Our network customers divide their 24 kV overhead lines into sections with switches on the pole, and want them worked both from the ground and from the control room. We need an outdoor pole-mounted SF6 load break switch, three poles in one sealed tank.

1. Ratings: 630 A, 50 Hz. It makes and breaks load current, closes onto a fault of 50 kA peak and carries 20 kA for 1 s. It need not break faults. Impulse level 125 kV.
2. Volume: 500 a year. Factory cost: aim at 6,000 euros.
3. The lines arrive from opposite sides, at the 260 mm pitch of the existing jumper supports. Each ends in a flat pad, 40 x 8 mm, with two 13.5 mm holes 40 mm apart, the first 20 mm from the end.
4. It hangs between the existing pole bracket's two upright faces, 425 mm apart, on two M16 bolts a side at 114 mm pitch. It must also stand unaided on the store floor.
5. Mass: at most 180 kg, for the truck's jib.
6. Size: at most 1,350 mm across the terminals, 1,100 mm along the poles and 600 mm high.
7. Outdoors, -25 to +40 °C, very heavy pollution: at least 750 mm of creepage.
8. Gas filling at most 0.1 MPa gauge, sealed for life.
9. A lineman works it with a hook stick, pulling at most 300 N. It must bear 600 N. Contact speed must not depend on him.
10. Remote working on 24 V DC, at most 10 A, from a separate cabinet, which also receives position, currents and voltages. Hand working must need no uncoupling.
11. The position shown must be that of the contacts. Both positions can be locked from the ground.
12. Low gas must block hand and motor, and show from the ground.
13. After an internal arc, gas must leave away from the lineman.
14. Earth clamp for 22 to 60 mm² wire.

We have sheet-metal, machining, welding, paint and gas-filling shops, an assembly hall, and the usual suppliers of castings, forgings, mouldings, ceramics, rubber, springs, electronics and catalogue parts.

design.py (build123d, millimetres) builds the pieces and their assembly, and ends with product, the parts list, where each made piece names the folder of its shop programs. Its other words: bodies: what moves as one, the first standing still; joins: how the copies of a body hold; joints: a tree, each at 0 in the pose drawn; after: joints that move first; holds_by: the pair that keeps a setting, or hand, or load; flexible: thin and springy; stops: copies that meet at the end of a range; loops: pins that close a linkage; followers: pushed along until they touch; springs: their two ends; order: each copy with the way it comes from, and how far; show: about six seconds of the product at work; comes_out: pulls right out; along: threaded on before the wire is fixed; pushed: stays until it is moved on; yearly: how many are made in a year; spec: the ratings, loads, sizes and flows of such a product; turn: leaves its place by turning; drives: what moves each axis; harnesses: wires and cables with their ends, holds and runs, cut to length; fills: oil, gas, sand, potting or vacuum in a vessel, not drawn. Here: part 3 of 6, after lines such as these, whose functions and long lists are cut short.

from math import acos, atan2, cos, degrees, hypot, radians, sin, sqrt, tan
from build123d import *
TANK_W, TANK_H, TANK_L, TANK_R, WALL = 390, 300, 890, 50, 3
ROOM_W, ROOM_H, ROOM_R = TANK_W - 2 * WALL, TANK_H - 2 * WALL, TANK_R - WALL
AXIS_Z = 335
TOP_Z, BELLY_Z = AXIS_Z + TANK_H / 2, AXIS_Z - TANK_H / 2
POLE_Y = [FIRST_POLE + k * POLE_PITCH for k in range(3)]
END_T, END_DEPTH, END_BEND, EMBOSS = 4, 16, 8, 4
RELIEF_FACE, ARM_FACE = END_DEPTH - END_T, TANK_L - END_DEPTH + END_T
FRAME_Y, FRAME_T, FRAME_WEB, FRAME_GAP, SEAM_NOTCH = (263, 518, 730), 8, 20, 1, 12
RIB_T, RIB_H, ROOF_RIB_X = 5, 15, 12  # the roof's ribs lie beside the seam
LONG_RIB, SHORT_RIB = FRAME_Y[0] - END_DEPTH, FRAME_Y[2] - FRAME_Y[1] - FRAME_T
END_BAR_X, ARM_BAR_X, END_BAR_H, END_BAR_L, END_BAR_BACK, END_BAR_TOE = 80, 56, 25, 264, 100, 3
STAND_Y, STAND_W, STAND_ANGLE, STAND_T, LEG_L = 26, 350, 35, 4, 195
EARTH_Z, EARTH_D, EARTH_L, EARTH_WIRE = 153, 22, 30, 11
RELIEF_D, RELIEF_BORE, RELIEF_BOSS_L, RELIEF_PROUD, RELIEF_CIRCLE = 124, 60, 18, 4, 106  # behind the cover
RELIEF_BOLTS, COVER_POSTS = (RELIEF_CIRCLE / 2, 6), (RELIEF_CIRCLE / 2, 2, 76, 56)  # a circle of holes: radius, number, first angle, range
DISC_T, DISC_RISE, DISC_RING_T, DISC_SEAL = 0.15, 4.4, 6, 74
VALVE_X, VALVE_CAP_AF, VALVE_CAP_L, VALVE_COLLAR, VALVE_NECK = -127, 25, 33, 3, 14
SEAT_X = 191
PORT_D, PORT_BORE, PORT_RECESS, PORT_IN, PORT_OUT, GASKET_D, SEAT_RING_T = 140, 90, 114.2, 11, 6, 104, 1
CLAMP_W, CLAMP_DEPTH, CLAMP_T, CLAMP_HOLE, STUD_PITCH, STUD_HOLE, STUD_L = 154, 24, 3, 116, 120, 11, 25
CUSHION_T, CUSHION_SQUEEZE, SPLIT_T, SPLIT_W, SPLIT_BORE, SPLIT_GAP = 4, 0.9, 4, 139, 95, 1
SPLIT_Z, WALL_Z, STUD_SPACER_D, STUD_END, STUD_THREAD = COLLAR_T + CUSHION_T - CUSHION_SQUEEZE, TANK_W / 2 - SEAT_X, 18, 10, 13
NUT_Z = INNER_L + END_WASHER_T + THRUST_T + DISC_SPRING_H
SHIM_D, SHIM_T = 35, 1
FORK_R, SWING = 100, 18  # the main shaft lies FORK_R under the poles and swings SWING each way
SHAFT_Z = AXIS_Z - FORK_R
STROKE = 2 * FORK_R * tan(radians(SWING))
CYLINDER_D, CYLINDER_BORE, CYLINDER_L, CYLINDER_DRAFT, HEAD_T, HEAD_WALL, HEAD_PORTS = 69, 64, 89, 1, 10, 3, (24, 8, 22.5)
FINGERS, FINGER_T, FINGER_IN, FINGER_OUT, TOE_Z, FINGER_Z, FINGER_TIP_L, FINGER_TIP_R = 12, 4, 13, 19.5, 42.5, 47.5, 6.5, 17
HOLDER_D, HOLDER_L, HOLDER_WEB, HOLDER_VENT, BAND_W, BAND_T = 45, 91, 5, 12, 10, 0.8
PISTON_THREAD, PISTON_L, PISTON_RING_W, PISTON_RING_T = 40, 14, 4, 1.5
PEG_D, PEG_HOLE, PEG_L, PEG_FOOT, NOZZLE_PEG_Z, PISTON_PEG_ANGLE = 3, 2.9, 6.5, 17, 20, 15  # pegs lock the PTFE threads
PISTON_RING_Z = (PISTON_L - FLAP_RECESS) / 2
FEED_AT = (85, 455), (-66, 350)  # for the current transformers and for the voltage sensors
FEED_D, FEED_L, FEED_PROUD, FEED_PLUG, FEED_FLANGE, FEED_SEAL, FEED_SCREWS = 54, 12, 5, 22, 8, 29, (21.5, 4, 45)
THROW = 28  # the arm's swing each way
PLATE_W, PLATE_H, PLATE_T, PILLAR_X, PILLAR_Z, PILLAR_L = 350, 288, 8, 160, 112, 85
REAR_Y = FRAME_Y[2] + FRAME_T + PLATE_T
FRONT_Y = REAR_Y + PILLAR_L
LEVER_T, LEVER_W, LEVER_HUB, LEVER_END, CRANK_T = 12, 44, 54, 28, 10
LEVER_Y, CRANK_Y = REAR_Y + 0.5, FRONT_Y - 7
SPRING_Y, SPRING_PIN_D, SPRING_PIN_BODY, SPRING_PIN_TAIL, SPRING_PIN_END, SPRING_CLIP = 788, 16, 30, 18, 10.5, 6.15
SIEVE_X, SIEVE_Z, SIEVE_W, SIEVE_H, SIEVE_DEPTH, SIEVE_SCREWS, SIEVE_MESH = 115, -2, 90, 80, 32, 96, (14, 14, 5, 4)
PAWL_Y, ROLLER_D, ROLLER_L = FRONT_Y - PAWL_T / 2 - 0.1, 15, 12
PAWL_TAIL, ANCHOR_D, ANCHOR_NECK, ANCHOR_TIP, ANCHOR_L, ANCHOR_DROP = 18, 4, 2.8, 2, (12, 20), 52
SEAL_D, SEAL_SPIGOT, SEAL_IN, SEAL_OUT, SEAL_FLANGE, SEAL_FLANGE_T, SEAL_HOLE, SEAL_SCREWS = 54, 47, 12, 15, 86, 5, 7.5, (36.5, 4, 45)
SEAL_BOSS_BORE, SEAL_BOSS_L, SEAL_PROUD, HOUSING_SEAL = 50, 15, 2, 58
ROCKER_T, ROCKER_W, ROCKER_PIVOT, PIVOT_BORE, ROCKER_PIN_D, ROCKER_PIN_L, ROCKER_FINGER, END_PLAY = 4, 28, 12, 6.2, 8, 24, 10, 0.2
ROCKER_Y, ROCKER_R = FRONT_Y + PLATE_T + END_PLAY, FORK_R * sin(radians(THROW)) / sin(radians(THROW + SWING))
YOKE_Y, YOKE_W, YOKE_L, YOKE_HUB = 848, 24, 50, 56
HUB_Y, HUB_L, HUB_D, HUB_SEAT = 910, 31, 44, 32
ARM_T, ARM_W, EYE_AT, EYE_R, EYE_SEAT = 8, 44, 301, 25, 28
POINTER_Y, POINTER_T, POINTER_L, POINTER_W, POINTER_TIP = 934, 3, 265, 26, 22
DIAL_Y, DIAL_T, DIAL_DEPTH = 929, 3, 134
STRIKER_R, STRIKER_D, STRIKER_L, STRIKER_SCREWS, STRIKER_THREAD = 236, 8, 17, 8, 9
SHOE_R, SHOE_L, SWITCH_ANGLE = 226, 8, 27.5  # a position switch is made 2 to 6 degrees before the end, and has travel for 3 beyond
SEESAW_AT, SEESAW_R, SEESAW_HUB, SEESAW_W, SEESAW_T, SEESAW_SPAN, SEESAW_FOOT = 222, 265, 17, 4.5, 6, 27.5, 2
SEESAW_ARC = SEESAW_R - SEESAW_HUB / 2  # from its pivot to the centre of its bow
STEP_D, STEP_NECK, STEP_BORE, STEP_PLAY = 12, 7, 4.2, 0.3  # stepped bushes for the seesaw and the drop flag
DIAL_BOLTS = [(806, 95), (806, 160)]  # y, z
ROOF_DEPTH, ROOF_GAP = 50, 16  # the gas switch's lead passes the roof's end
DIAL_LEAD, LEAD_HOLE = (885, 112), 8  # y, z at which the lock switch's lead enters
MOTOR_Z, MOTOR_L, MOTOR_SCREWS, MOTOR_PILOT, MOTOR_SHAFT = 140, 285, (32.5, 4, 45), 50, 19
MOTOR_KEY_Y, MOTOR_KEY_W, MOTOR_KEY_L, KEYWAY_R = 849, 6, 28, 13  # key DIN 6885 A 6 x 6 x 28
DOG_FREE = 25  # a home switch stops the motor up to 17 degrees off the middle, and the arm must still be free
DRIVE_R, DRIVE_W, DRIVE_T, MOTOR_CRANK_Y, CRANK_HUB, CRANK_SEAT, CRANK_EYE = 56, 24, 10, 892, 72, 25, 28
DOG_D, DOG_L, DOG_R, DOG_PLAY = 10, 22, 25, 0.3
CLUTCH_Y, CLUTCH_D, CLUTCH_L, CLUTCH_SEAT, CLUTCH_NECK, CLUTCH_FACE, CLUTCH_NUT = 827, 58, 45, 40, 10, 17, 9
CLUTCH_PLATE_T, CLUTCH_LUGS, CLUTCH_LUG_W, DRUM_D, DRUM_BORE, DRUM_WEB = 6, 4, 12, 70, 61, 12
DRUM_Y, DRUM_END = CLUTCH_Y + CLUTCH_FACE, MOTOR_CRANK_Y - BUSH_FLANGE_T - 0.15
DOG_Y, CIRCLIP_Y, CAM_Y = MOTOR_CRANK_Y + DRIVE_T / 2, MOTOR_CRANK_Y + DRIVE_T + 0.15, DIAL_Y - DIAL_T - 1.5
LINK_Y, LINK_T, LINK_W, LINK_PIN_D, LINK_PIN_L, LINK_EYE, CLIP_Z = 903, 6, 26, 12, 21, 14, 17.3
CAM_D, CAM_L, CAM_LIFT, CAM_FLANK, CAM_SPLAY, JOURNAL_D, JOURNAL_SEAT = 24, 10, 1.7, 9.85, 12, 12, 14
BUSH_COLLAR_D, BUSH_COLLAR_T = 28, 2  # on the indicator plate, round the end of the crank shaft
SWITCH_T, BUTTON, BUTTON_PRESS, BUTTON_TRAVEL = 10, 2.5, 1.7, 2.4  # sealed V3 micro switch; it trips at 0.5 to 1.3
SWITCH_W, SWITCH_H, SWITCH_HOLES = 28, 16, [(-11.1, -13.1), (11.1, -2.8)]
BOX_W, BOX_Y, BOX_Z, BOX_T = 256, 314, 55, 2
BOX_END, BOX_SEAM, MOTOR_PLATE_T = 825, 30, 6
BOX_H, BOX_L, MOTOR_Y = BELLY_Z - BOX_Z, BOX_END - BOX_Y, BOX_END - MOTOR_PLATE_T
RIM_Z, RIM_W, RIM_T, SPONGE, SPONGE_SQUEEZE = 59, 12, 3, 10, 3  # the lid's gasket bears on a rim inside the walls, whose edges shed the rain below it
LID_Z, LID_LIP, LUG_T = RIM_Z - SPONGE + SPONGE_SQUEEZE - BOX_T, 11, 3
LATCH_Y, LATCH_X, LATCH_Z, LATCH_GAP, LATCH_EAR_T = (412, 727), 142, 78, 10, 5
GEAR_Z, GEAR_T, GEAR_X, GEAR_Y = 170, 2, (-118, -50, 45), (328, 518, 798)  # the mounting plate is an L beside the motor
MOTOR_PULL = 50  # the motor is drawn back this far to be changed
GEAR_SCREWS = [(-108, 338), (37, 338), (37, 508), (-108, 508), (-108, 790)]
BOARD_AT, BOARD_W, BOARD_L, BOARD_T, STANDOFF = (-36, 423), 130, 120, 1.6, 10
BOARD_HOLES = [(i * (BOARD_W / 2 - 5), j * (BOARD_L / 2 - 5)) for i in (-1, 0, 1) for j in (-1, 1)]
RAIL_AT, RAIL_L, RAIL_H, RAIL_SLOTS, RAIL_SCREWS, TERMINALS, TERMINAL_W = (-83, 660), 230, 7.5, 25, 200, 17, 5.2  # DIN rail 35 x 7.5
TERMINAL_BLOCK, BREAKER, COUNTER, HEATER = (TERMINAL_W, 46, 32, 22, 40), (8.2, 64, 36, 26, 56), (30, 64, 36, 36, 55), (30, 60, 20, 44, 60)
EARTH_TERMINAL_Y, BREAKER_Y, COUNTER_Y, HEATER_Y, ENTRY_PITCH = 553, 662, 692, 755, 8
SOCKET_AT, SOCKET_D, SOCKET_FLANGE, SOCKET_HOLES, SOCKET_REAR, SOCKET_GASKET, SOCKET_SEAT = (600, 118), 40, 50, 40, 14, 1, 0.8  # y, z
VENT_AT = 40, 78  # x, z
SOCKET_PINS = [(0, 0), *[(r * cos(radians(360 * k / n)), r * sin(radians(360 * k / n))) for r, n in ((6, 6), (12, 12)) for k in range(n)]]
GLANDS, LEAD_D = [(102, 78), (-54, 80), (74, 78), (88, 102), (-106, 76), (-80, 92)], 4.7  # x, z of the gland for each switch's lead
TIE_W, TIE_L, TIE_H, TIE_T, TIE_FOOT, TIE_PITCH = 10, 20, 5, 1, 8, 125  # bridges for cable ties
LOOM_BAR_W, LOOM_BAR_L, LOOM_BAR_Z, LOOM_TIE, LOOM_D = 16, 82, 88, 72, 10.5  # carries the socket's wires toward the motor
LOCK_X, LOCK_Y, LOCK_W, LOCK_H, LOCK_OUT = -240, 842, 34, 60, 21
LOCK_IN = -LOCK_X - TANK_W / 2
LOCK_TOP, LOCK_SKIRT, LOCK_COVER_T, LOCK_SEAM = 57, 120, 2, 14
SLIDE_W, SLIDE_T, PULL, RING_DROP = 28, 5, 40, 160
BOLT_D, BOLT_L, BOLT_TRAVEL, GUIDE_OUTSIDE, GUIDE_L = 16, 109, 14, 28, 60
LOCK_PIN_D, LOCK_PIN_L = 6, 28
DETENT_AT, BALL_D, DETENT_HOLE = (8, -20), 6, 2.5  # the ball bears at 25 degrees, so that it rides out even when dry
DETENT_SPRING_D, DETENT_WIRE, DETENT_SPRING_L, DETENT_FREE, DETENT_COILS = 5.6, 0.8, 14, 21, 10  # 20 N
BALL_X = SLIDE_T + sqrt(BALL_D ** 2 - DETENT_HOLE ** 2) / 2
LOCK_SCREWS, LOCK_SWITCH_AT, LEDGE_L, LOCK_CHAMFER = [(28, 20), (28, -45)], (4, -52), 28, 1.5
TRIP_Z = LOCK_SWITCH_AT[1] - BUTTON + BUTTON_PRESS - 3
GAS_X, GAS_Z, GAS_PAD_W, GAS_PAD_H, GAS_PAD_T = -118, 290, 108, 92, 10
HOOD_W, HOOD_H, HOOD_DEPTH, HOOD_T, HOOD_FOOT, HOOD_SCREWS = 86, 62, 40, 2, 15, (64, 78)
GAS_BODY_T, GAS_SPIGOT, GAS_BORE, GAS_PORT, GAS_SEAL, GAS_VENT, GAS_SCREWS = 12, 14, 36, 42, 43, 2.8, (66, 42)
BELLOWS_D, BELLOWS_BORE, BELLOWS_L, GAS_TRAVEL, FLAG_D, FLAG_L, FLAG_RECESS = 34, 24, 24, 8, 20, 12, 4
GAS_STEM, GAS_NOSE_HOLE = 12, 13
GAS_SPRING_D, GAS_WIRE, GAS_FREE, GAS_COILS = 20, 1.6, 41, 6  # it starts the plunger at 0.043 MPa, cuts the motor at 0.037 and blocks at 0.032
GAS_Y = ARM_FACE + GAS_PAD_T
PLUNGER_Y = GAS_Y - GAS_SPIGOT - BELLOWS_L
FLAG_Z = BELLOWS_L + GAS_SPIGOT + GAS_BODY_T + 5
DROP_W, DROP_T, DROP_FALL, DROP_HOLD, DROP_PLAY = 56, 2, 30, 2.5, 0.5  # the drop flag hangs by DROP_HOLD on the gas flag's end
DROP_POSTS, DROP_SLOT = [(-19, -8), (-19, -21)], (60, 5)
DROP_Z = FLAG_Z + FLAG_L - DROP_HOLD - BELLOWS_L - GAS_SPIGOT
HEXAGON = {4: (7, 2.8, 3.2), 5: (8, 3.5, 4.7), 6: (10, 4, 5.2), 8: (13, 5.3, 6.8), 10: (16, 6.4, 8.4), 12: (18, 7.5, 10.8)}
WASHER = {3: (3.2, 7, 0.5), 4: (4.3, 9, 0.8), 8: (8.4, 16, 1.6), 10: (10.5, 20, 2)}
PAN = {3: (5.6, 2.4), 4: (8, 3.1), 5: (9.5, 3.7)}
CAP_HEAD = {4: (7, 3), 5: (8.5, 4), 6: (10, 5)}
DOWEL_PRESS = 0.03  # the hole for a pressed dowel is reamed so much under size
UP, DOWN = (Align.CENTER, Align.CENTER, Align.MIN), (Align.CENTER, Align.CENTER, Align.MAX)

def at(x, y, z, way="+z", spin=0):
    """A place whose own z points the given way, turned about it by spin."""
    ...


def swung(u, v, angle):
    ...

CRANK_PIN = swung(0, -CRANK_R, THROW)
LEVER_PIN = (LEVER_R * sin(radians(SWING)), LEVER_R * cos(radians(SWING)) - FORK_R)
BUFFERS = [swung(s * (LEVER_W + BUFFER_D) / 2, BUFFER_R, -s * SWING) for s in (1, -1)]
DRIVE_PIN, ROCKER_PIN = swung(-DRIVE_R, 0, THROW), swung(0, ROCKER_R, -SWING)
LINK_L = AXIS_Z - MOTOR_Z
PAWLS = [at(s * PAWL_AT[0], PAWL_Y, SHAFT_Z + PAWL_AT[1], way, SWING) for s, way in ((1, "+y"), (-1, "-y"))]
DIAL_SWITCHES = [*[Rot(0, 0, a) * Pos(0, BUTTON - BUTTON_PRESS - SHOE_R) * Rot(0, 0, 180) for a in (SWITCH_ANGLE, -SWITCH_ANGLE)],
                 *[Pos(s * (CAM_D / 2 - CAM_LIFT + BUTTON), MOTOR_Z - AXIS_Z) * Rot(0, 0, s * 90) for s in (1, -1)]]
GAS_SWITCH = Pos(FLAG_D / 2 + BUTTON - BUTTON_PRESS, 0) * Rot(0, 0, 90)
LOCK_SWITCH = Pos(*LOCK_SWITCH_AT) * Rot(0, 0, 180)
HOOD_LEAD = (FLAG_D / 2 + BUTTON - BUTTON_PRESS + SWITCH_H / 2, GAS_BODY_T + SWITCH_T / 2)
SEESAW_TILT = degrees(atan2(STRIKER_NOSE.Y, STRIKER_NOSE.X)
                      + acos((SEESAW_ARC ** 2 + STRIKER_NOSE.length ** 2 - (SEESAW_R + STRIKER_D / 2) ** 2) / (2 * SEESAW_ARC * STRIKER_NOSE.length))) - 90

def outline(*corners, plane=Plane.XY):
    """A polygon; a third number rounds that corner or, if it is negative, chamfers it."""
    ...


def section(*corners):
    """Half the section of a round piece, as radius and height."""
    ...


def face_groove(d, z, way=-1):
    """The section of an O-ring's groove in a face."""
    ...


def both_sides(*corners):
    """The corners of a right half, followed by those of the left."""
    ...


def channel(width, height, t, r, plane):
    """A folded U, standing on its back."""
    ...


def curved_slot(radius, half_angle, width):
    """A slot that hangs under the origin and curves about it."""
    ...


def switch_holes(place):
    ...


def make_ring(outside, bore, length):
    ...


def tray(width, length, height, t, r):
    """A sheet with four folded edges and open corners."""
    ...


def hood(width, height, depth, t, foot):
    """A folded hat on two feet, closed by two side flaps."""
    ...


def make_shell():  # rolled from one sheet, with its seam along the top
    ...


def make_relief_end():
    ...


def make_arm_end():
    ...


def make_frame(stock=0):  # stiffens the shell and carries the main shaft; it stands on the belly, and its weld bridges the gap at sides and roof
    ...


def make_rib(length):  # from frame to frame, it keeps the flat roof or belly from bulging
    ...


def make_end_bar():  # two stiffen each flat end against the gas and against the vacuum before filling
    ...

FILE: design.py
def make_seesaw():  # its bow is flatter than the striker's path: at 7 m/s of the striker, a shoe presses a position switch squarely at 0.3 m/s
    shoe = Rot(0, 0, -SEESAW_TILT) * Pos(0, SEESAW_AT) * Rot(0, 0, SWITCH_ANGLE) * Pos(0, -SHOE_R)
    with BuildPart() as p:
        with BuildSketch():
            with Locations(shoe):
                add(outline(*both_sides((SHOE_L / 2 + 5, -3), (SHOE_L / 2, 0, 2))))
            mirror(about=Plane.YZ)
            with Locations((0, SEESAW_ARC)):
                add(curved_slot(SEESAW_R - SEESAW_W / 2, SEESAW_SPAN, SEESAW_W))
            add(outline(*both_sides((SEESAW_HUB, 2 - SEESAW_HUB / 2), (3 * SEESAW_HUB, -1), (SEESAW_HUB / 2, SEESAW_HUB / 2, 10))))  # hub
        extrude(amount=SEESAW_T, dir=(0, 0, 1))
        Hole(STEP_NECK / 2)
    return p.part


def stepped_bush(foot, thickness):
    """A piece of that thickness runs on its neck, under a washer."""
    bore, neck, end = STEP_BORE / 2, STEP_NECK / 2 - 0.05, foot + thickness + STEP_PLAY
    with BuildPart() as p:
        revolve(section((bore, 0), (STEP_D / 2, 0), (STEP_D / 2, foot), (neck, foot), (neck, end), (bore, end)), Axis.Z)
    return p.part


def make_seesaw_pivot():
    return stepped_bush(SEESAW_FOOT, SEESAW_T)


def make_bush_collar():  # it lengthens the seat of the crank shaft's bush
    return make_ring(BUSH_COLLAR_D, JOURNAL_SEAT, BUSH_COLLAR_T)


def make_indicator_plate():
    """Its origin lies on the arm's axis, in the outer face."""
    top, low, t, bend = -TANK_H / 2 - 2, BOX_Z - AXIS_Z, DIAL_T, 4
    with BuildPart() as p:
        extrude(channel(BOX_W + 2 * t, DIAL_DEPTH, t, bend, Plane.XZ.offset(-low)), top - bend - t - low, dir=(0, 1, 0))
        roof = outline((low, 0), (top, 0, bend + t), (top, ROOF_DEPTH), (top - t, ROOF_DEPTH), (top - t, t, bend), (low, t), plane=Plane.YZ)
        extrude(roof, BOX_W / 2 - ROOF_GAP, both=True)
        with BuildSketch(Plane.XZ.offset(-top)):
            with Locations(((DRIVE_PIN[0] - DRIVE_R) / 2, ROOF_DEPTH)):
                RectangleRounded(LINK_W + 14, 2 * (ROOF_DEPTH - DIAL_Y + LINK_Y + LINK_T + 3), 3)  # passes the link
        extrude(amount=t, mode=Mode.SUBTRACT)
        with BuildSketch(Plane.YZ):
            with Locations((low, DIAL_DEPTH)):
                RectangleRounded(22, 80, 4)  # clears the lid
            with Locations(*[(z - AXIS_Z, DIAL_Y - y) for y, z in DIAL_BOLTS]):
                Circle(3.5)
        extrude(amount=BOX_W, both=True, mode=Mode.SUBTRACT)
        with BuildSketch(Plane.YZ):
            with Locations((DIAL_LEAD[1] - AXIS_Z, DIAL_Y - DIAL_LEAD[0])):
                Circle(LEAD_HOLE / 2)
        extrude(amount=-BOX_W, mode=Mode.SUBTRACT)
        extrude(curved_slot(STRIKER_R, THROW + 1, STRIKER_D + 5), DIAL_T, both=True, mode=Mode.SUBTRACT)
        with Locations((0, MOTOR_Z - AXIS_Z)):
            Hole(JOURNAL_SEAT / 2)
        with Locations((0, -SEESAW_AT)):
            Hole(2)  # M4
        with Locations(*[hole for place in DIAL_SWITCHES for hole in switch_holes(place)]):
            Hole(1.5)  # M3
    return p.part


# ---------------------------------------------------------------- motor drive

def short_lever(hub, bore):
    with BuildPart() as p:
        with BuildSketch() as plan:
            Circle(hub / 2)
            SlotCenterPoint((-DRIVE_R / 2, 0), (0, 0), DRIVE_W)
            fillet(plan.vertices().filter_by(lambda v: 1 - DRIVE_R < v.X < 0), 8)
        extrude(amount=DRIVE_T)
        Hole(bore / 2)
        with Locations((-DRIVE_R, 0)):
            Hole(LINK_PIN_D / 2)
    return p.part


def make_drive_lever():
    return short_lever(52, HUB_SEAT)


def make_motor_crank():  # the dog pins' two slots leave the arm free while the motor is at home
    with BuildPart() as p:
        add(short_lever(CRANK_HUB, CRANK_EYE))
        with BuildSketch():
            with PolarLocations(0, 2):
                add(curved_slot(DOG_R, THROW + DOG_FREE - degrees(DOG_PLAY / DOG_R), DOG_D + 2 * DOG_PLAY))
        extrude(amount=DRIVE_T, mode=Mode.SUBTRACT)
    return p.part


def make_link_pin():
    seat, r = LINK_PIN_D / 2 - 0.05, 4.5
    with BuildPart() as p:
        revolve(section((0, 0), (seat, 0, -2), (seat, CLIP_Z), (r, CLIP_Z), (r, CLIP_Z + 1.15), (seat, CLIP_Z + 1.15), (seat, LINK_PIN_L, -0.5),
                        (0, LINK_PIN_L)), Axis.Z)  # welded in the large chamfer and dressed flush
    return p.part


def make_link():
    with BuildPart() as p:
        with BuildSketch():
            SlotCenterPoint((0, LINK_L / 2), (0, LINK_L), LINK_W)
        extrude(amount=LINK_T)
        with Locations((0, 0), (0, LINK_L)):
            Hole(LINK_EYE / 2)
    return p.part


def home_cam():
    """At home its lobe stands between the two home switches; 10 to 17 degrees off home it trips the one on that side."""
    with BuildSketch() as sketch:
        add(outline(*both_sides(swung(CAM_FLANK, 0, -CAM_SPLAY), swung(CAM_FLANK, CAM_D, -CAM_SPLAY))))
        Circle(CAM_D / 2, mode=Mode.INTERSECT)
        Circle(CAM_D / 2 - CAM_LIFT)
    return sketch.sketch


def make_crank_shaft():  # its drum reaches over the clutch and sits on the clutch plate
    r, drum, bore, journal = CRANK_SEAT / 2 - 0.05, DRUM_D / 2, DRUM_BORE / 2, JOURNAL_D / 2 - 0.04
    seat, clip, cam, end = (y - DRUM_Y for y in (DRUM_END, CIRCLIP_Y, CAM_Y, DIAL_Y + 3))
    with BuildPart() as p:
        revolve(section((bore, 0, -0.5), (drum, 0, -0.5), (drum, seat, -0.5), (r, seat), (r, clip), (11.95, clip), (11.95, clip + 1.3), (r, clip + 1.3), (r, clip + 4),
                        (CAM_D / 2, clip + 4), (CAM_D / 2, cam), (journal, cam), (journal, end - 0.8), (journal - 0.8, end), (0, end),
                        (0, seat - DRUM_WEB), (bore, seat - DRUM_WEB)), Axis.Z)
        with BuildSketch(Plane.XY.offset(cam)):
            Circle(CAM_D)
            add(home_cam(), mode=Mode.SUBTRACT)
        extrude(amount=-CAM_L, mode=Mode.SUBTRACT)
        with PolarLocations(drum, CLUTCH_LUGS):
            Box(drum / 2, CLUTCH_LUG_W, CLUTCH_PLATE_T, align=UP, mode=Mode.SUBTRACT)  # notches for the plate's lugs
        with PolarLocations(DOG_R, 2, 90):
            Hole((DOG_D - DOWEL_PRESS) / 2)
    return p.part


def make_clutch_plate():  # runs between the clutch's two linings
    with BuildPart() as p:
        with BuildSketch():
            Circle(DRUM_BORE / 2 - 0.15)
            with PolarLocations(DRUM_BORE / 2, CLUTCH_LUGS):
                RectangleRounded(DRUM_D - DRUM_BORE - 1, CLUTCH_LUG_W - 0.3, 1)
            Circle(CLUTCH_SEAT / 2 + 0.15, mode=Mode.SUBTRACT)
        extrude(amount=CLUTCH_PLATE_T)
    return p.part


def make_clutch_hub():  # with its flange, one lining and the bronze bush on which the plate slips
    bore, seat, r = MOTOR_SHAFT / 2, CLUTCH_SEAT / 2, CLUTCH_D / 2
    with BuildPart() as p:
        revolve(section((bore, 0, -0.5), (seat, 0, -0.5), (seat, CLUTCH_NECK), (r, CLUTCH_NECK, -0.5), (r, CLUTCH_FACE), (seat, CLUTCH_FACE), (seat, CLUTCH_L, -0.5),
                        (bore, CLUTCH_L)), Axis.Z)
        extrude(outline(*both_sides((MOTOR_KEY_W / 2, 0), (MOTOR_KEY_W / 2, KEYWAY_R))), CLUTCH_L, both=True, mode=Mode.SUBTRACT)  # keyway
        with Locations((0, 0, CLUTCH_NECK / 2)):
            Cylinder(3, r, rotation=(90, 0, 0), align=UP, mode=Mode.SUBTRACT)  # M6
    return p.part


def make_clutch_nut():  # the second lining, pressure ring, disc springs and locked setting nut
    seat, r, length = CLUTCH_SEAT / 2, CLUTCH_D / 2, CLUTCH_L - CLUTCH_FACE - CLUTCH_PLATE_T
    ring, nut = CLUTCH_FACE - CLUTCH_NECK, length - CLUTCH_NUT
    with BuildPart() as p:
        revolve(section((seat, 0), (r, 0), (r, ring), (r - 3, ring), (r - 1, nut), (r - 1, length, -1), (seat, length)), Axis.Z)
        with Locations((0, 0, nut)), PolarLocations(r, 4):
            Box(7, 6, CLUTCH_NUT, align=UP, mode=Mode.SUBTRACT)  # for a hook spanner
    return p.part


def make_motor_case():
    with BuildPart() as p:
        revolve(section((0, -MOTOR_L), (40, -MOTOR_L, 5), (40, -145), (36, -145), (36, -135), (40.5, -135), (40.5, 0), (MOTOR_PILOT / 2, 0), (MOTOR_PILOT / 2, 5),
                        (MOTOR_SHAFT / 2 + 0.03, 5), (MOTOR_SHAFT / 2 + 0.03, -20), (0, -20)), Axis.Z)
        with PolarLocations(*MOTOR_SCREWS):
            Hole(3, 12)
    return p.part


def make_motor_shaft():
    with BuildPart() as p:
        with Locations((0, 0, -20)):
            Cylinder(MOTOR_SHAFT / 2 - 0.01, 69, align=UP)
        with BuildSketch(Plane.XZ):
            with Locations((0, MOTOR_KEY_Y - MOTOR_Y)):
                SlotOverall(MOTOR_KEY_L, MOTOR_KEY_W - 0.03, rotation=90)
        extrude(amount=1 - KEYWAY_R)
    return p.part


def make_switch_case():
    with BuildPart() as p:
        with BuildSketch():
            with Locations((0, -SWITCH_H / 2)):
                RectangleRounded(SWITCH_W, SWITCH_H, 2.5)
        extrude(amount=SWITCH_T)
        with Locations(*SWITCH_HOLES):
            Hole(1.55)
        with Locations((0, 0, SWITCH_T / 2)):
            Cylinder(2.55, 18, rotation=(90, 0, 0), mode=Mode.SUBTRACT)
    return p.part


def make_switch_button():
    with BuildPart() as p:
        revolve(section((0, -6), (2.5, -6), (2.5, BUTTON, 2.4), (0, BUTTON)), Axis.Z)
    return p.part


# ---------------------------------------------------------------- drive box

def box_sides():
    with BuildPart() as p:
        extrude(channel(BOX_W, MOTOR_Y - BOX_Y, BOX_T, 4, Plane.XY), BOX_H, dir=(0, 0, 1))
        with BuildSketch(Plane.YZ):
            with Locations(*[(y - BOX_Y, z - BOX_Z) for y, z in DIAL_BOLTS]):
                Circle(4.375)  # clinch nuts
        extrude(amount=BOX_W, both=True, mode=Mode.SUBTRACT)
    return p.part


def make_box_wall():  # the whole U would strike the brake's ram, so the far side is welded on
    with BuildPart() as p:
        add(box_sides())
        with Locations((0, BOX_SEAM)):
            Box(BOX_W, BOX_L, BOX_H, align=Align.MIN, mode=Mode.SUBTRACT)
    return p.part


def make_socket_wall():
    with BuildPart() as p:
        add(box_sides())
        with Locations((0, BOX_SEAM)):
            Box(BOX_W, BOX_L, BOX_H, align=Align.MIN, mode=Mode.INTERSECT)
        with BuildSketch(Plane.YZ):
            with Locations((SOCKET_AT[0] - BOX_Y, SOCKET_AT[1] - BOX_Z)):
                Circle(SOCKET_D / 2 + 0.5)
                with GridLocations(SOCKET_HOLES, SOCKET_HOLES, 2, 2):
                    Circle(2.25)
        extrude(amount=BOX_W, mode=Mode.SUBTRACT)
    return p.part


def make_motor_plate():  # closes the box
    with BuildPart() as p:
        with Locations((0, BOX_Z + BOX_H / 2 - MOTOR_Z)):
            Box(BOX_W, BOX_H, MOTOR_PLATE_T, align=UP)
        Hole(MOTOR_PILOT / 2 + 0.15)
        with PolarLocations(*MOTOR_SCREWS):
            Hole(3.3)
        with Locations(*[(x, z - MOTOR_Z) for x, z in (*GLANDS, VENT_AT)]):
            Hole(6)  # M12 x 1.5
    return p.part


def make_box_rim():  # welded in from above, so that its underside stays smooth
    w, near, far = BOX_W / 2 - BOX_T, BOX_T, MOTOR_Y - BOX_Y
    with BuildPart() as p:
        extrude(outline(*both_sides((w, near, 4), (w, far))), RIM_T, dir=(0, 0, 1))
        extrude(outline(*both_sides((w - RIM_W, near + RIM_W, 3), (w - RIM_W, far - RIM_W, 3))), RIM_T, both=True, mode=Mode.SUBTRACT)
    return p.part


def make_lid():  # rain runs out at its open corners, outside the gasket
    return tray(BOX_W + 2 * BOX_T + 2, BOX_L + 2 * BOX_T + 2, LID_LIP, BOX_T, BOX_T)


def make_lid_gasket():  # soft closed-cell EPDM sponge, 0.04 MPa as squeezed: 150 N at each lug
    w, length = BOX_W - 2 * BOX_T - RIM_W, MOTOR_Y - BOX_Y - BOX_T - RIM_W
    with BuildPart() as p:
        with BuildSketch():
            RectangleRounded(w + SPONGE, length + SPONGE, 5)
            RectangleRounded(w - SPONGE, length - SPONGE, 4, mode=Mode.SUBTRACT)
        extrude(amount=SPONGE)
    return p.part


def make_lid_lug():
    with BuildPart() as p:
        with BuildSketch():
            with Locations((-14, 0)):
                RectangleRounded(48, 28, 4)
            SlotCenterPoint((10, 0), (0, 0), 9, mode=Mode.SUBTRACT)
        extrude(amount=LUG_T)
    return p.part


def make_latch_ear():  # the lid's lug is drawn up against its foot, which sets the gasket's squeeze
    reach, foot = LATCH_X - BOX_W / 2, LID_Z - LATCH_Z
    with BuildPart() as p:
        extrude(outline((-reach, -10), (-9, -10, 2), (-9, foot, 1), (5, foot, 1), (10, -8, 9), (10, 10, 9), (-reach, 10)), LATCH_EAR_T / 2, both=True)
        Hole(4)
    return p.part


def make_swing_bolt():  # DIN 444 M8 x 55
    with BuildPart() as p:
        Cylinder(4, 55, align=DOWN)
        Cylinder(9, 9, rotation=(90, 0, 0))
        Cylinder(4.05, 9, rotation=(90, 0, 0), mode=Mode.SUBTRACT)
    return p.part


def make_mounting_plate():  # carries board and rail
    (left, waist, right), (near, step, far) = GEAR_X, GEAR_Y
    with BuildPart() as p:
        extrude(outline((left, near, 4), (right, near, 4), (right, step, 4), (waist, step, 6), (waist, far, 4), (left, far, 4)), GEAR_T, dir=(0, 0, 1))
        with BuildSketch():
            SlotCenterPoint((FEED_AT[1][0], near), FEED_AT[1], FEED_D + 2)  # clears the feedthrough
            with Locations((0, MOTOR_Y - MOTOR_L)):
                RectangleRounded(58, 2 * MOTOR_PULL, 1)  # lets the motor out
        extrude(amount=GEAR_T, mode=Mode.SUBTRACT)
        with Locations(*GEAR_SCREWS):
            Hole(2.75)
        with Locations(BOARD_AT), Locations(*BOARD_HOLES):
            Hole(2.1)  # clinched standoffs
        with Locations(RAIL_AT), GridLocations(0, RAIL_SCREWS, 1, 2):
            Hole(3.2)
    return p.part


def make_plate_boss():  # M5
    return make_ring(16, 5, BELLY_Z - GEAR_Z - GEAR_T)


def make_loom_bar():
    with BuildPart() as p:
        extrude(outline(*both_sides((LOOM_BAR_W / 2, 0), (LOOM_BAR_W / 2, LOOM_BAR_L, 4))), BOX_T, dir=(0, 0, 1))
        with Locations((0, LOOM_TIE)), GridLocations(LOOM_BAR_W, 0, 2, 1):
            Hole(3)  # notches for the tie
    return p.part


def make_relay_board():
    with BuildPart() as p:
        Box(BOARD_W, BOARD_L, BOARD_T, align=UP)
        with Locations(*BOARD_HOLES):
            Hole(1.6)
    return p.part

def make_rail():  # DIN rail 35 x 7.5
    with BuildPart() as p:
        extrude(section(*both_sides((13.5, 0), (13.5, RAIL_H - 1), (17.5, RAIL_H - 1), (17.5, RAIL_H), (12.5, RAIL_H), (12.5, 1))), RAIL_L / 2, both=True)
        with BuildSketch():
            with GridLocations(0, RAIL_SLOTS, 1, RAIL_L // RAIL_SLOTS):
                SlotOverall(15, 5.3, rotation=90)
        extrude(amount=1, mode=Mode.SUBTRACT)
    return p.part


def rail_device(width, length, shoulder, nose, height, entries=1):
    """A case on a DIN foot, with push-in entries for the wires in its shoulders."""
    with BuildPart() as p:
        extrude(section(*both_sides((17.6, 0), (17.6, -1.1), (16, -1.1), (16, -4), (length / 2, -4), (length / 2, shoulder), (nose / 2, shoulder), (nose / 2, height))),
                width / 2, both=True)
        if entries:
            with Locations((0, 0, shoulder)), GridLocations((length + nose) / 2, ENTRY_PITCH, 2, entries):
                Hole(1.8, 6)
    return p.part


def make_terminal_block():
    return rail_device(*TERMINAL_BLOCK)


def make_breaker():
    with BuildPart() as p:
        add(rail_device(*BREAKER))
        with Locations((0, 0, BREAKER[-1])):
            Box(10, 5, 6, align=UP)  # button
    return p.part


def make_counter():
    with BuildPart() as p:
        add(rail_device(*COUNTER, entries=2))
        with Locations((0, 0, COUNTER[-1])):
            Box(8, 26, 2, mode=Mode.SUBTRACT)
    return p.part


def make_heater():
    with BuildPart() as p:
        add(rail_device(*HEATER, entries=2))
        with Locations((0, 0, 30)), GridLocations(8, 0, 5, 1):
            Box(5, 30, 30, align=UP, mode=Mode.SUBTRACT)
    return p.part


def socket_flange(t):
    with BuildPart() as p:
        with BuildSketch():
            RectangleRounded(SOCKET_FLANGE, SOCKET_FLANGE, 5)
        extrude(amount=t)
        Hole(SOCKET_D / 2)
        with GridLocations(SOCKET_HOLES, SOCKET_HOLES, 2, 2):
            Hole(2.25)
    return p.part


def make_socket_gasket():
    return socket_flange(SOCKET_GASKET)


def make_socket():
    r = SOCKET_D / 2
    with BuildPart() as p:
        add(socket_flange(3))
        revolve(section((0, -SOCKET_REAR), (r, -SOCKET_REAR), (r, 22), (r - 3, 22), (r - 3, 8), (0, 8)), Axis.Z)
        with Locations((0, 0, 8)), Locations(*SOCKET_PINS):
            Cylinder(0.8, 9, align=UP)
    return p.part


def make_vent_plug():  # its membrane lets the box breathe and keeps water out
    with BuildPart() as p:
        add(hexagon(17, 4))
        revolve(section((0, -8), (6, -8, -0.8), (6, 0), (8, 0), (8, 8, 2), (0, 8)), Axis.Z)
        with Locations((0, 0, 6)):
            Cylinder(3, 14, align=DOWN, mode=Mode.SUBTRACT)
            Box(17, 4, 1.5, align=DOWN, mode=Mode.SUBTRACT)
    return p.part


# ---------------------------------------------------------------- locks

def make_lock_block():
    with BuildPart() as p:
        with Locations(((LOCK_IN - LOCK_OUT) / 2, 0)):
            Box(LOCK_IN + LOCK_OUT, LOCK_H, LOCK_W)
        with Locations(((LOCK_IN - LOCK_OUT) / 2, -(LOCK_H + LEDGE_L) / 2, -LOCK_W / 2)):
            Box(LOCK_IN + LOCK_OUT, LEDGE_L, (LOCK_W - SWITCH_T) / 2, align=UP)  # carries the switch
        edges = p.edges().filter_by(Axis.Y).group_by(Axis.X)[0].sort_by(Axis.Z)
        chamfer([edges[0], edges[-1]], LOCK_CHAMFER)  # clears the cover's bends
        Hole(BOLT_D / 2)
        with BuildSketch(Plane.YZ.offset(-LOCK_OUT)):
            Rectangle(LOCK_H + 2 * LEDGE_L, SLIDE_W + 0.4)
        extrude(amount=SLIDE_T + 0.3, mode=Mode.SUBTRACT)
        with BuildSketch(Plane.YZ):
            SlotCenterToCenter(BOLT_TRAVEL - 0.4, LOCK_PIN_D + 0.4, rotation=90)  # its ends stop the bolt
        extrude(amount=-LOCK_OUT, mode=Mode.SUBTRACT)
        with BuildSketch(Plane.YZ.offset(-LOCK_OUT)):
            with Locations((DETENT_AT[1], -DETENT_AT[0])):
                Circle(BALL_D / 2 + 0.1)
        extrude(amount=BALL_X + BALL_D / 2 + DETENT_SPRING_L, mode=Mode.SUBTRACT)
        with Locations((0, 0, -LOCK_W / 2)):
            with Locations(*LOCK_SCREWS):
                Hole(3, 12)  # M6
            with Locations(*switch_holes(LOCK_SWITCH)):
                Hole(1.5, 12)  # M3
    return p.part


def make_bolt_guide():  # welded in the chamfer at its foot and dressed flush
    with BuildPart() as p:
        add(make_ring(GUIDE_OUTSIDE, BOLT_D, GUIDE_L))
        chamfer(p.faces().sort_by(Axis.Z)[0].outer_wire().edges(), 3)
    return p.part


def make_lock_bolt():
    with BuildPart() as p:
        with Locations((0, 0, -7)):
            Cylinder(BOLT_D / 2 - 0.15, BOLT_L, align=UP)
        chamfer(p.edges().filter_by(GeomType.CIRCLE), 1)
        Cylinder((LOCK_PIN_D - DOWEL_PRESS) / 2, BOLT_D, rotation=(0, 90, 0), mode=Mode.SUBTRACT)
    return p.part


def make_lock_slide():  # pulled down by its ring, the slanted slot shoots the bolt
    with BuildPart() as p:
        with BuildSketch():
            with Locations((0, (PULL + 10 - RING_DROP) / 2)):
                RectangleRounded(SLIDE_W, PULL + 10 + RING_DROP, 3)
            with Locations((0, -RING_DROP)):
                Circle(28)
                Circle(19, mode=Mode.SUBTRACT)
            SlotCenterPoint((0, PULL / 2), (BOLT_TRAVEL / 2, PULL), LOCK_PIN_D + 0.3, mode=Mode.SUBTRACT)
        extrude(amount=SLIDE_T)
        with Locations(DETENT_AT), Locations((0, 0), (0, PULL)):
            Hole(DETENT_HOLE / 2)
        with Locations((0, TRIP_Z)):
            Hole((LOCK_PIN_D - DOWEL_PRESS) / 2)  # pin that presses the switch
    return p.part


def make_detent_spring():
    return make_ring(DETENT_SPRING_D, DETENT_SPRING_D - 2 * DETENT_WIRE, DETENT_SPRING_L + 0.7)


def lock_hood(mode):
    """The cover of the lock, without or with only the flat side that is welded on."""
    t, depth = LOCK_COVER_T, LOCK_IN + LOCK_OUT + LOCK_COVER_T - 1
    with BuildPart() as p:
        extrude(channel(LOCK_W + 2 * t, depth, t, t, Plane.XZ.offset(LOCK_SKIRT)), LOCK_SKIRT + LOCK_TOP - 2 * t, dir=(0, 1, 0))
        roof = outline((0, 0), (LOCK_TOP, 0, 2 * t), (LOCK_TOP, depth), (LOCK_TOP - t, depth), (LOCK_TOP - t, t, t), (0, t), plane=Plane.YZ)
        extrude(roof, LOCK_W / 2 - t, both=True)
        with BuildSketch(Plane.YZ):
            with Locations(*[(v, u + LOCK_OUT + t) for u, v in LOCK_SCREWS]):
                Circle(3.3)
            SlotCenterPoint((0, depth), (0, LOCK_OUT + t), GUIDE_OUTSIDE + 1)  # passes the bolt guide
        extrude(amount=LOCK_W, mode=Mode.SUBTRACT)
        with Locations((-LOCK_W / 2 - t / 2, 0, LOCK_SEAM)):
            Box(2 * t, 2 * LOCK_SKIRT, depth, align=UP, mode=mode)
    return p.part


def make_lock_cover():  # too deep for the brake as one U
    return lock_hood(Mode.SUBTRACT)


def make_cover_side():
    return lock_hood(Mode.INTERSECT)


def make_gas_pad():
    with BuildPart() as p:
        with BuildSketch():
            RectangleRounded(GAS_PAD_W, GAS_PAD_H, 4)
        extrude(amount=GAS_PAD_T)
        Hole(GAS_BORE / 2)
        revolve(face_groove(GAS_SEAL, GAS_PAD_T), Axis.Z, mode=Mode.SUBTRACT)
        for pitch in (GAS_SCREWS, HOOD_SCREWS):
            with GridLocations(*pitch, 2, 2):
                Hole(2.5)  # M5
    return p.part


def flag_recess():
    with BuildSketch() as sketch:
        SlotCenterPoint((0, -HOOD_H / 4), (0, 0), FLAG_D + 1)
    return sketch.sketch


def make_gas_body():
    with BuildPart() as p:
        with BuildSketch():
            RectangleRounded(78, 54, 5)
        extrude(amount=GAS_BODY_T)
        Cylinder(BELLOWS_D / 2, GAS_SPIGOT, align=DOWN)
        extrude(Pos(0, 0, GAS_BODY_T) * flag_recess(), FLAG_RECESS, both=True, mode=Mode.SUBTRACT)
        Hole(GAS_STEM / 2)
        with Locations((0, -10)):
            Hole(GAS_VENT / 2)  # vents the bellows
        with GridLocations(*GAS_SCREWS, 2, 2):
            Hole(2.75)
        with Locations((0, 0, GAS_BODY_T)), Locations(*switch_holes(GAS_SWITCH)):
            Hole(1.5, 7.5)  # M3, blind
        with Locations((0, 0, GAS_BODY_T)), Locations(*DROP_POSTS):
            Hole(2, 8.4)  # M4, blind
    return p.part


def make_bellows():
    return make_ring(BELLOWS_D, BELLOWS_BORE, BELLOWS_L)


def make_gas_spring():
    return make_ring(GAS_SPRING_D, GAS_SPRING_D - 2 * GAS_WIRE, BELLOWS_L)


def make_gas_plunger():  # gas holds it on its shoulder; without gas the spring drives it into the input crank
    nose, disc, stem = CRANK_Y + 2 - PLUNGER_Y, FRONT_Y + PLATE_T + GAS_TRAVEL - PLUNGER_Y, GAS_STEM / 2 - 0.075
    with BuildPart() as p:
        revolve(section((0, nose), (4, nose), (5, nose + 1), (5, disc), (BELLOWS_D / 2, disc), (BELLOWS_D / 2, 0), (stem + 1.5, 0), (stem + 1.5, BELLOWS_L),
                        (stem, BELLOWS_L), (stem, FLAG_Z), (2.2, FLAG_Z), (2.2, FLAG_Z + 2), (3, FLAG_Z + 2), (3, FLAG_Z + FLAG_L), (0, FLAG_Z + FLAG_L)), Axis.Z)
    return p.part


def make_gas_flag():  # M6; its ramp works the switch, and its end carries the drop flag
    r = FLAG_D / 2
    with BuildPart() as p:
        revolve(section((3, 0), (r - 2.2, 0), (r, 4), (r, FLAG_L), (3, FLAG_L)), Axis.Z)
    return p.part


def make_drop_flag():  # it falls out under the hood just before the lock blocks, and is pushed back up once the tank is refilled
    (x, upper), (_, lower) = DROP_POSTS
    with BuildPart() as p:
        with BuildSketch():
            RectangleRounded(DROP_W, DROP_W, 3)
            with Locations((0, -DROP_PLAY)):
                Circle(FLAG_D / 2 + DROP_PLAY, mode=Mode.SUBTRACT)
            SlotCenterPoint((x, (upper + DROP_FALL + lower - DROP_PLAY) / 2), (x, upper + DROP_FALL), STEP_NECK + 0.2, mode=Mode.SUBTRACT)
        extrude(amount=DROP_T)
    return p.part


def make_flag_post():
    return stepped_bush(DROP_Z - GAS_BODY_T - STEP_PLAY / 2, DROP_T)


def make_gas_hood():
    with BuildPart() as p:
        add(hood(HOOD_W, HOOD_H, HOOD_DEPTH, HOOD_T, HOOD_FOOT))
        with GridLocations(*HOOD_SCREWS, 2, 2):
            Hole(2.75)
        with BuildSketch(Plane.XZ):
            with Locations((0, DROP_Z + DROP_T / 2)):
                RectangleRounded(*DROP_SLOT, 1)  # passes the drop flag
            with Locations(HOOD_LEAD):
                Circle(LEAD_HOLE / 2)  # switch lead
        extrude(amount=HOOD_H, mode=Mode.SUBTRACT)
    return p.part


# ---------------------------------------------------------------- standard parts

def hexagon_blank(af, height):
    """The corners of the turned outline that takes a hexagon's corners off."""
    r, c = af / 2, af / 16
    return (0, 0), (0.98 * r, 0), (1.17 * r, c), (1.17 * r, height - c), (0.98 * r, height), (0, height)


def hexagon(af, height):
    """A hexagon prism with turned-off corners."""
    with BuildPart() as p:
        with BuildSketch():
            RegularPolygon(af / 2, 6, major_radius=False)
        extrude(amount=height)
        revolve(section(*hexagon_blank(af, height)), Axis.Z, mode=Mode.INTERSECT)
    return p.part


def make_bolt(d, length):
    with BuildPart() as p:
        add(hexagon(*HEXAGON[d][:2]))
        Cylinder(d / 2, length, align=DOWN)
        chamfer(p.edges().sort_by(Axis.Z)[0], 0.6)
    return p.part


def make_nut(d):
    with BuildPart() as p:
        add(hexagon(HEXAGON[d][0], HEXAGON[d][2]))
        Hole(d / 2)
    return p.part


def make_washer(d, series=WASHER):
    bore, outside, thickness = series[d]
    return make_ring(outside, bore, thickness)


def make_cap_screw(d, length):
    head, key = CAP_HEAD[d]
    with BuildPart() as p:
        revolve(section((0, -length), (d / 2 - 0.6, -length), (d / 2, 0.6 - length), (d / 2, 0), (head / 2, 0), (head / 2, d, 0.5), (0, d)), Axis.Z)
        with BuildSketch(Plane.XY.offset(d)):
            RegularPolygon(key / 2, 6, major_radius=False)
        extrude(amount=-0.55 * d, mode=Mode.SUBTRACT)
    return p.part


def make_pan_screw(d, length):
    head, height = PAN[d]
    with BuildPart() as p:
        revolve(section((0, -length), (d / 2 - 0.4, -length), (d / 2, 0.4 - length), (d / 2, 0), (head / 2, 0), (head / 2, height, 0.6 * height), (0, height)), Axis.Z)
        with BuildSketch(Plane.XY.offset(height)):
            Rectangle(d, d / 5)
            Rectangle(d / 5, d)
        extrude(amount=-height / 2, mode=Mode.SUBTRACT)
    return p.part


def make_stud(d, length):
    with BuildPart() as p:
        Cylinder(d / 2, length, align=DOWN)
        chamfer(p.edges().sort_by(Axis.Z)[0], 0.6)
    return p.part


def make_port_stud():  # DIN 938 M10; its short end is screwed in below z = 0
    with BuildPart() as p:
        with Locations((0, 0, -STUD_END)):
            Cylinder(5, STUD_END + STUD_L, align=UP)
        chamfer(p.edges().filter_by(GeomType.CIRCLE), 0.8)
    return p.part


def make_set_screw(d, length):
    with BuildPart() as p:
        add(make_stud(d, length))
        with BuildSketch():
            RegularPolygon(d / 4, 6, major_radius=False)
        extrude(amount=-d / 2, mode=Mode.SUBTRACT)
    return p.part


def make_spring_pin(d, length):
    """A coiled pin, ISO 8748, as it sits in its hole; free, it is about 0.3 over size."""
    r, bore = 1.009 * d / 2, d / 4
    with BuildPart() as p:
        revolve(section((bore, 0), (r - 0.3, 0), (r, 1), (r, length - 1), (r - 0.3, length), (bore, length)), Axis.Z)
    return p.part


def make_dowel(d, length):
    with BuildPart() as p:
        Cylinder(d / 2, length, align=UP)
        chamfer(p.edges().filter_by(GeomType.CIRCLE), d / 10)
    return p.part


def make_anchor(length):
    """A grooved pin with a neck for a spring's hook, DIN 1469; the neck lies at z = 0."""
    r, neck = 1.02 * ANCHOR_D / 2, ANCHOR_NECK / 2
    with BuildPart() as p:
        revolve(section((0, -ANCHOR_TIP), (r, -ANCHOR_TIP, -0.3), (r, -0.7), (neck, -0.7), (neck, 0.7), (r, 0.7), (r, length - ANCHOR_TIP, -0.4), (0, length - ANCHOR_TIP)), Axis.Z)
    return p.part


def make_o_ring(bore, cord):
    with BuildPart() as p:
        Torus((bore + cord) / 2, cord / 2)
    return p.part


def make_ball():
    with BuildPart() as p:
        Sphere(BALL_D / 2)
    return p.part


def make_e_clip(groove, outside, thickness):
    with BuildPart() as p:
        add(make_ring(outside, groove, thickness))
        with Locations((outside / 2, 0)):
            Box(outside, 0.85 * groove, 3, mode=Mode.SUBTRACT)
    return p.part


def make_circlip(groove, outside, thickness):  # DIN 471
    with BuildPart() as p:
        add(make_ring(outside, groove, thickness))
        with Locations((outside / 2, 0)):
            Box(outside / 2, 3, 2 * thickness, mode=Mode.SUBTRACT)
    return p.part


def make_flanged_bush(bore, outside, length, flange, flange_t):
    """A plain bearing, ISO 3547; its flange lies under z = 0."""
    with BuildPart() as p:
        revolve(section((bore / 2, -flange_t), (flange / 2, -flange_t), (flange / 2, 0), (outside / 2, 0), (outside / 2, length - flange_t, -0.3),
                        (bore / 2, length - flange_t)), Axis.Z)
    return p.part


def make_wing_nut():
    with BuildPart() as p:
        Cone(8, 6.4, 10.4, align=UP)
        extrude(section(*both_sides((7, 3.7), (15.5, 10), (20.5, 19, 2), (13.5, 20.8, 2), (5, 10.4))), 1.6, both=True)
        Hole(4)
    return p.part


def make_clinch_nut(d, shank, body, height):
    with BuildPart() as p:
        Cylinder(body / 2, height, align=UP)
        Cylinder(shank / 2, 0.9, align=DOWN)
        Hole(d / 2)
    return p.part


def make_tie_bridge():
    w, t = TIE_L / 2, TIE_T
    with BuildPart() as p:
        hat = outline(*both_sides((w - t, TIE_H - t, t), (w - t, 0, 2 * t), (w + TIE_FOOT, 0), (w + TIE_FOOT, t), (w, t, t), (w, TIE_H, 2 * t)), plane=Plane.YZ)
        extrude(hat, TIE_W / 2, both=True)
    return p.part


def make_grommet(hole, bore, panel):
    r, lip = hole / 2, hole / 2 + 1.5
    with BuildPart() as p:
        revolve(section((bore / 2, -1.5), (lip, -1.5, 0.7), (lip, 0), (r, 0), (r, panel), (lip, panel), (lip, panel + 1.5, 0.7), (bore / 2, panel + 1.5)), Axis.Z)
    return p.part


def make_gland():
    with BuildPart() as p:
        add(hexagon(15, 3.5))
        revolve(section((0, -8), (6, -8), (6, 5.5), (8.4, 5.5), (8.4, 16), (6, 22), (0, 22)), Axis.Z)
        Hole(LEAD_D / 2 + 0.15)
    return p.part


if __name__ == "__main__":
    # Places that several copies share
    sides = ((1, "+x"), (-1, "-x"))
    seats = [at(s * SEAT_X, y, AXIS_Z, way) for s, way in sides for y in POLE_Y]  # 1 to 3 carry the fixed contacts, 4 to 6 the pistons
    flip = Rot(0, 180, 0)
    inner_ends = [seat * Pos(0, 0, -NUT_Z) * flip for seat in seats]
    studs = [seat * corner for seat in seats for corner in GridLocations(STUD_PITCH, STUD_PITCH, 2, 2)]
    halves = [seat * Pos(0, 0, SPLIT_Z - CUSHION_T) * Rot(0, 0, a) for seat in seats for a in (0, 180)]
    stands = [at(0, STAND_Y, 0), at(0, TANK_L - STAND_Y, 0, spin=180)]
    ribs = [at(x, y, AXIS_Z + s * (ROOM_H - RIB_H) / 2) for y in (END_DEPTH, FRAME_Y[0] + FRAME_T, FRAME_Y[1] + FRAME_T) for s, x in ((1, ROOF_RIB_X), (-1, 0))]
    end_bars = [at(s * x, y, AXIS_Z, way, 90) for x, y, way in ((END_BAR_X, END_DEPTH, "+y"), (ARM_BAR_X, TANK_L - END_DEPTH, "-y")) for s in (1, -1)]
    earth = at(-STAND_W / 2, STAND_Y + STAND_ANGLE / 2, EARTH_Z, "-x")
    relief = at(0, RELIEF_FACE - RELIEF_PROUD, AXIS_Z, "-y")
    ring_face = relief * Pos(0, 0, DISC_T + DISC_RING_T)
    cover_posts = [ring_face * post for post in PolarLocations(*COVER_POSTS)]
    valve = at(VALVE_X, RELIEF_FACE, AXIS_Z, "-y")
    feeds = [at(x, y, BELLY_Z - FEED_PROUD, "-z") for x, y in FEED_AT]
    feed_screws = [feed * Pos(0, 0, FEED_FLANGE) * hole for feed in feeds for hole in PolarLocations(*FEED_SCREWS)]
    sensors = [seat * Pos(0, 0, -PORT_IN) * flip for seat in seats]
    puffers = [at(STROKE / 2, y, AXIS_Z, "+x") for y in POLE_Y]
    holders = [end * Pos(0, 0, SHIM_T) for end in inner_ends[3:]]
    pistons = [holder * Pos(0, 0, HOLDER_L - PISTON_L) for holder in holders]
    pegs = [*[puffer * at(0, CYLINDER_D / 2 - PEG_L - 0.2, NOZZLE_PEG_Z, "+y") for puffer in puffers],
            *[piston * Rot(0, 0, PISTON_PEG_ANGLE) * at(PEG_FOOT + 0.2, 0, PISTON_RING_Z, "+x") for piston in pistons]]
    fingers = [puffer * Rot(0, 0, 360 * k / FINGERS) * at(0, FINGER_T / 2, 0, "-y") for puffer in puffers for k in range(FINGERS)]
    hubs = [at(0, y, SHAFT_Z, "-y", -SWING) for y in POLE_Y]
    sleeves = [at(0, y - gap, SHAFT_Z, "+y", 180 + SWING) for y, gap in zip(FRAME_Y, (1, 1, 0.1))]  # only the last one locates the shaft
    lever = at(0, LEVER_Y + LEVER_T, SHAFT_Z, "-y", -SWING)
    crank = at(0, CRANK_Y, AXIS_Z, "-y", THROW)
    spring_ends = [Vector(x, SPRING_Y, AXIS_Z + z) for x, z in (CRANK_PIN, LEVER_PIN)]
    pull = spring_ends[1] - spring_ends[0]
    strut = Plane(spring_ends[0], Vector(0, 1, 0).cross(pull), pull).location
    roller = at(LEVER_PIN[0], PAWL_Y - ROLLER_L / 2, AXIS_Z + LEVER_PIN[1], "+y")
    pawl_pivots = [at(pawl.position.X, FRONT_Y, pawl.position.Z, "-y") for pawl in PAWLS]
    boss = at(0, FRONT_Y, AXIS_Z, "+y")
    pillars = [at(0, REAR_Y, AXIS_Z, "+y") * corner for corner in GridLocations(2 * PILLAR_X, 2 * PILLAR_Z, 2, 2)]
    buffers = [at(x, REAR_Y, SHAFT_Z + z, "+y") for x, z in BUFFERS]
    sieve = at(SIEVE_X, FRONT_Y + PLATE_T, AXIS_Z + SIEVE_Z, "+y")
    rocker = at(0, ROCKER_Y + ROCKER_T, SHAFT_Z, "-y", -SWING)
    pivot = at(0, ROCKER_Y + ROCKER_T + END_PLAY, SHAFT_Z, "+y")
    quill = at(0, YOKE_Y, AXIS_Z, "+y", -THROW)
    seal = at(0, ARM_FACE + SEAL_PROUD, AXIS_Z, "+y")
    seal_screws = [seal * Pos(0, 0, SEAL_FLANGE_T) * hole for hole in PolarLocations(*SEAL_SCREWS)]
    arm = at(0, HUB_Y + HUB_L + ARM_T, AXIS_Z, "-y", THROW)
    pointer = at(0, POINTER_Y + POINTER_T, AXIS_Z, "-y", THROW)
    striker_screws = [pointer * Pos(s * STRIKER_SCREWS / 2, -STRIKER_R) * flip for s in (1, -1)]
    seesaw = at(0, DIAL_Y - DIAL_T, AXIS_Z - SEESAW_AT, "-y")
    seesaw_top = seesaw * Pos(0, 0, SEESAW_FOOT + SEESAW_T + STEP_PLAY)
    link_pins = [at(DRIVE_PIN[0], HUB_Y + DRIVE_T, AXIS_Z + DRIVE_PIN[1], "-y", -THROW), at(DRIVE_PIN[0], MOTOR_CRANK_Y, MOTOR_Z + DRIVE_PIN[1], "+y", 180)]
    motor = at(0, MOTOR_Y, MOTOR_Z, "+y")
    clutch = at(0, CLUTCH_Y, MOTOR_Z, "+y")
    dial_bolts = [at(s * BOX_W / 2, y, z, way) for s, way in sides for y, z in DIAL_BOLTS]
    latches = [at(s * LATCH_X, y, LATCH_Z, spin=90 - 90 * s) for s, _ in sides for y in LATCH_Y]
    board = at(*BOARD_AT, GEAR_Z + GEAR_T - STANDOFF, "-z")
    rail = at(*RAIL_AT, GEAR_Z, "-z")
    rail_screws = [rail * hole for hole in GridLocations(0, RAIL_SCREWS, 1, 2)]
    socket = at(BOX_W / 2 + SOCKET_SEAT, *SOCKET_AT, "+x")
    socket_screws = [socket * hole for hole in GridLocations(SOCKET_HOLES, SOCKET_HOLES, 2, 2)]
    lock = at(LOCK_X, LOCK_Y, AXIS_Z, "-y")
    slide = at(LOCK_X - LOCK_OUT, LOCK_Y, AXIS_Z, "+x")
    gas = at(GAS_X, GAS_Y, GAS_Z, "+y")
    plunger = at(GAS_X, PLUNGER_Y, GAS_Z, "+y")
    flag_posts = [gas * Pos(*post) for post in DROP_POSTS]
    flag_tops = [post * Pos(0, 0, DROP_Z + DROP_T + STEP_PLAY / 2) for post in flag_posts]

    def copies(piece, places):
        return [place * piece for place in places]

    def raised(places, z):
        return [place * Pos(0, 0, z) for place in places]

    assembly = Compound(children=[
        at(0, 0, AXIS_Z) * make_shell(),  # Shell-1
        at(0, END_DEPTH, AXIS_Z, "-y") * make_relief_end(),  # Relief end-1
        at(0, TANK_L - END_DEPTH, AXIS_Z, "+y") * make_arm_end(),  # Arm end-1
        *copies(make_frame(), [at(0, y + FRAME_T, AXIS_Z, "-y") for y in FRAME_Y]),  # Frame
        *copies(make_rib(LONG_RIB), ribs[:4]),  # Long rib
        *copies(make_rib(SHORT_RIB), ribs[4:]),  # Short rib
        *copies(make_end_bar(), end_bars),  # End bar
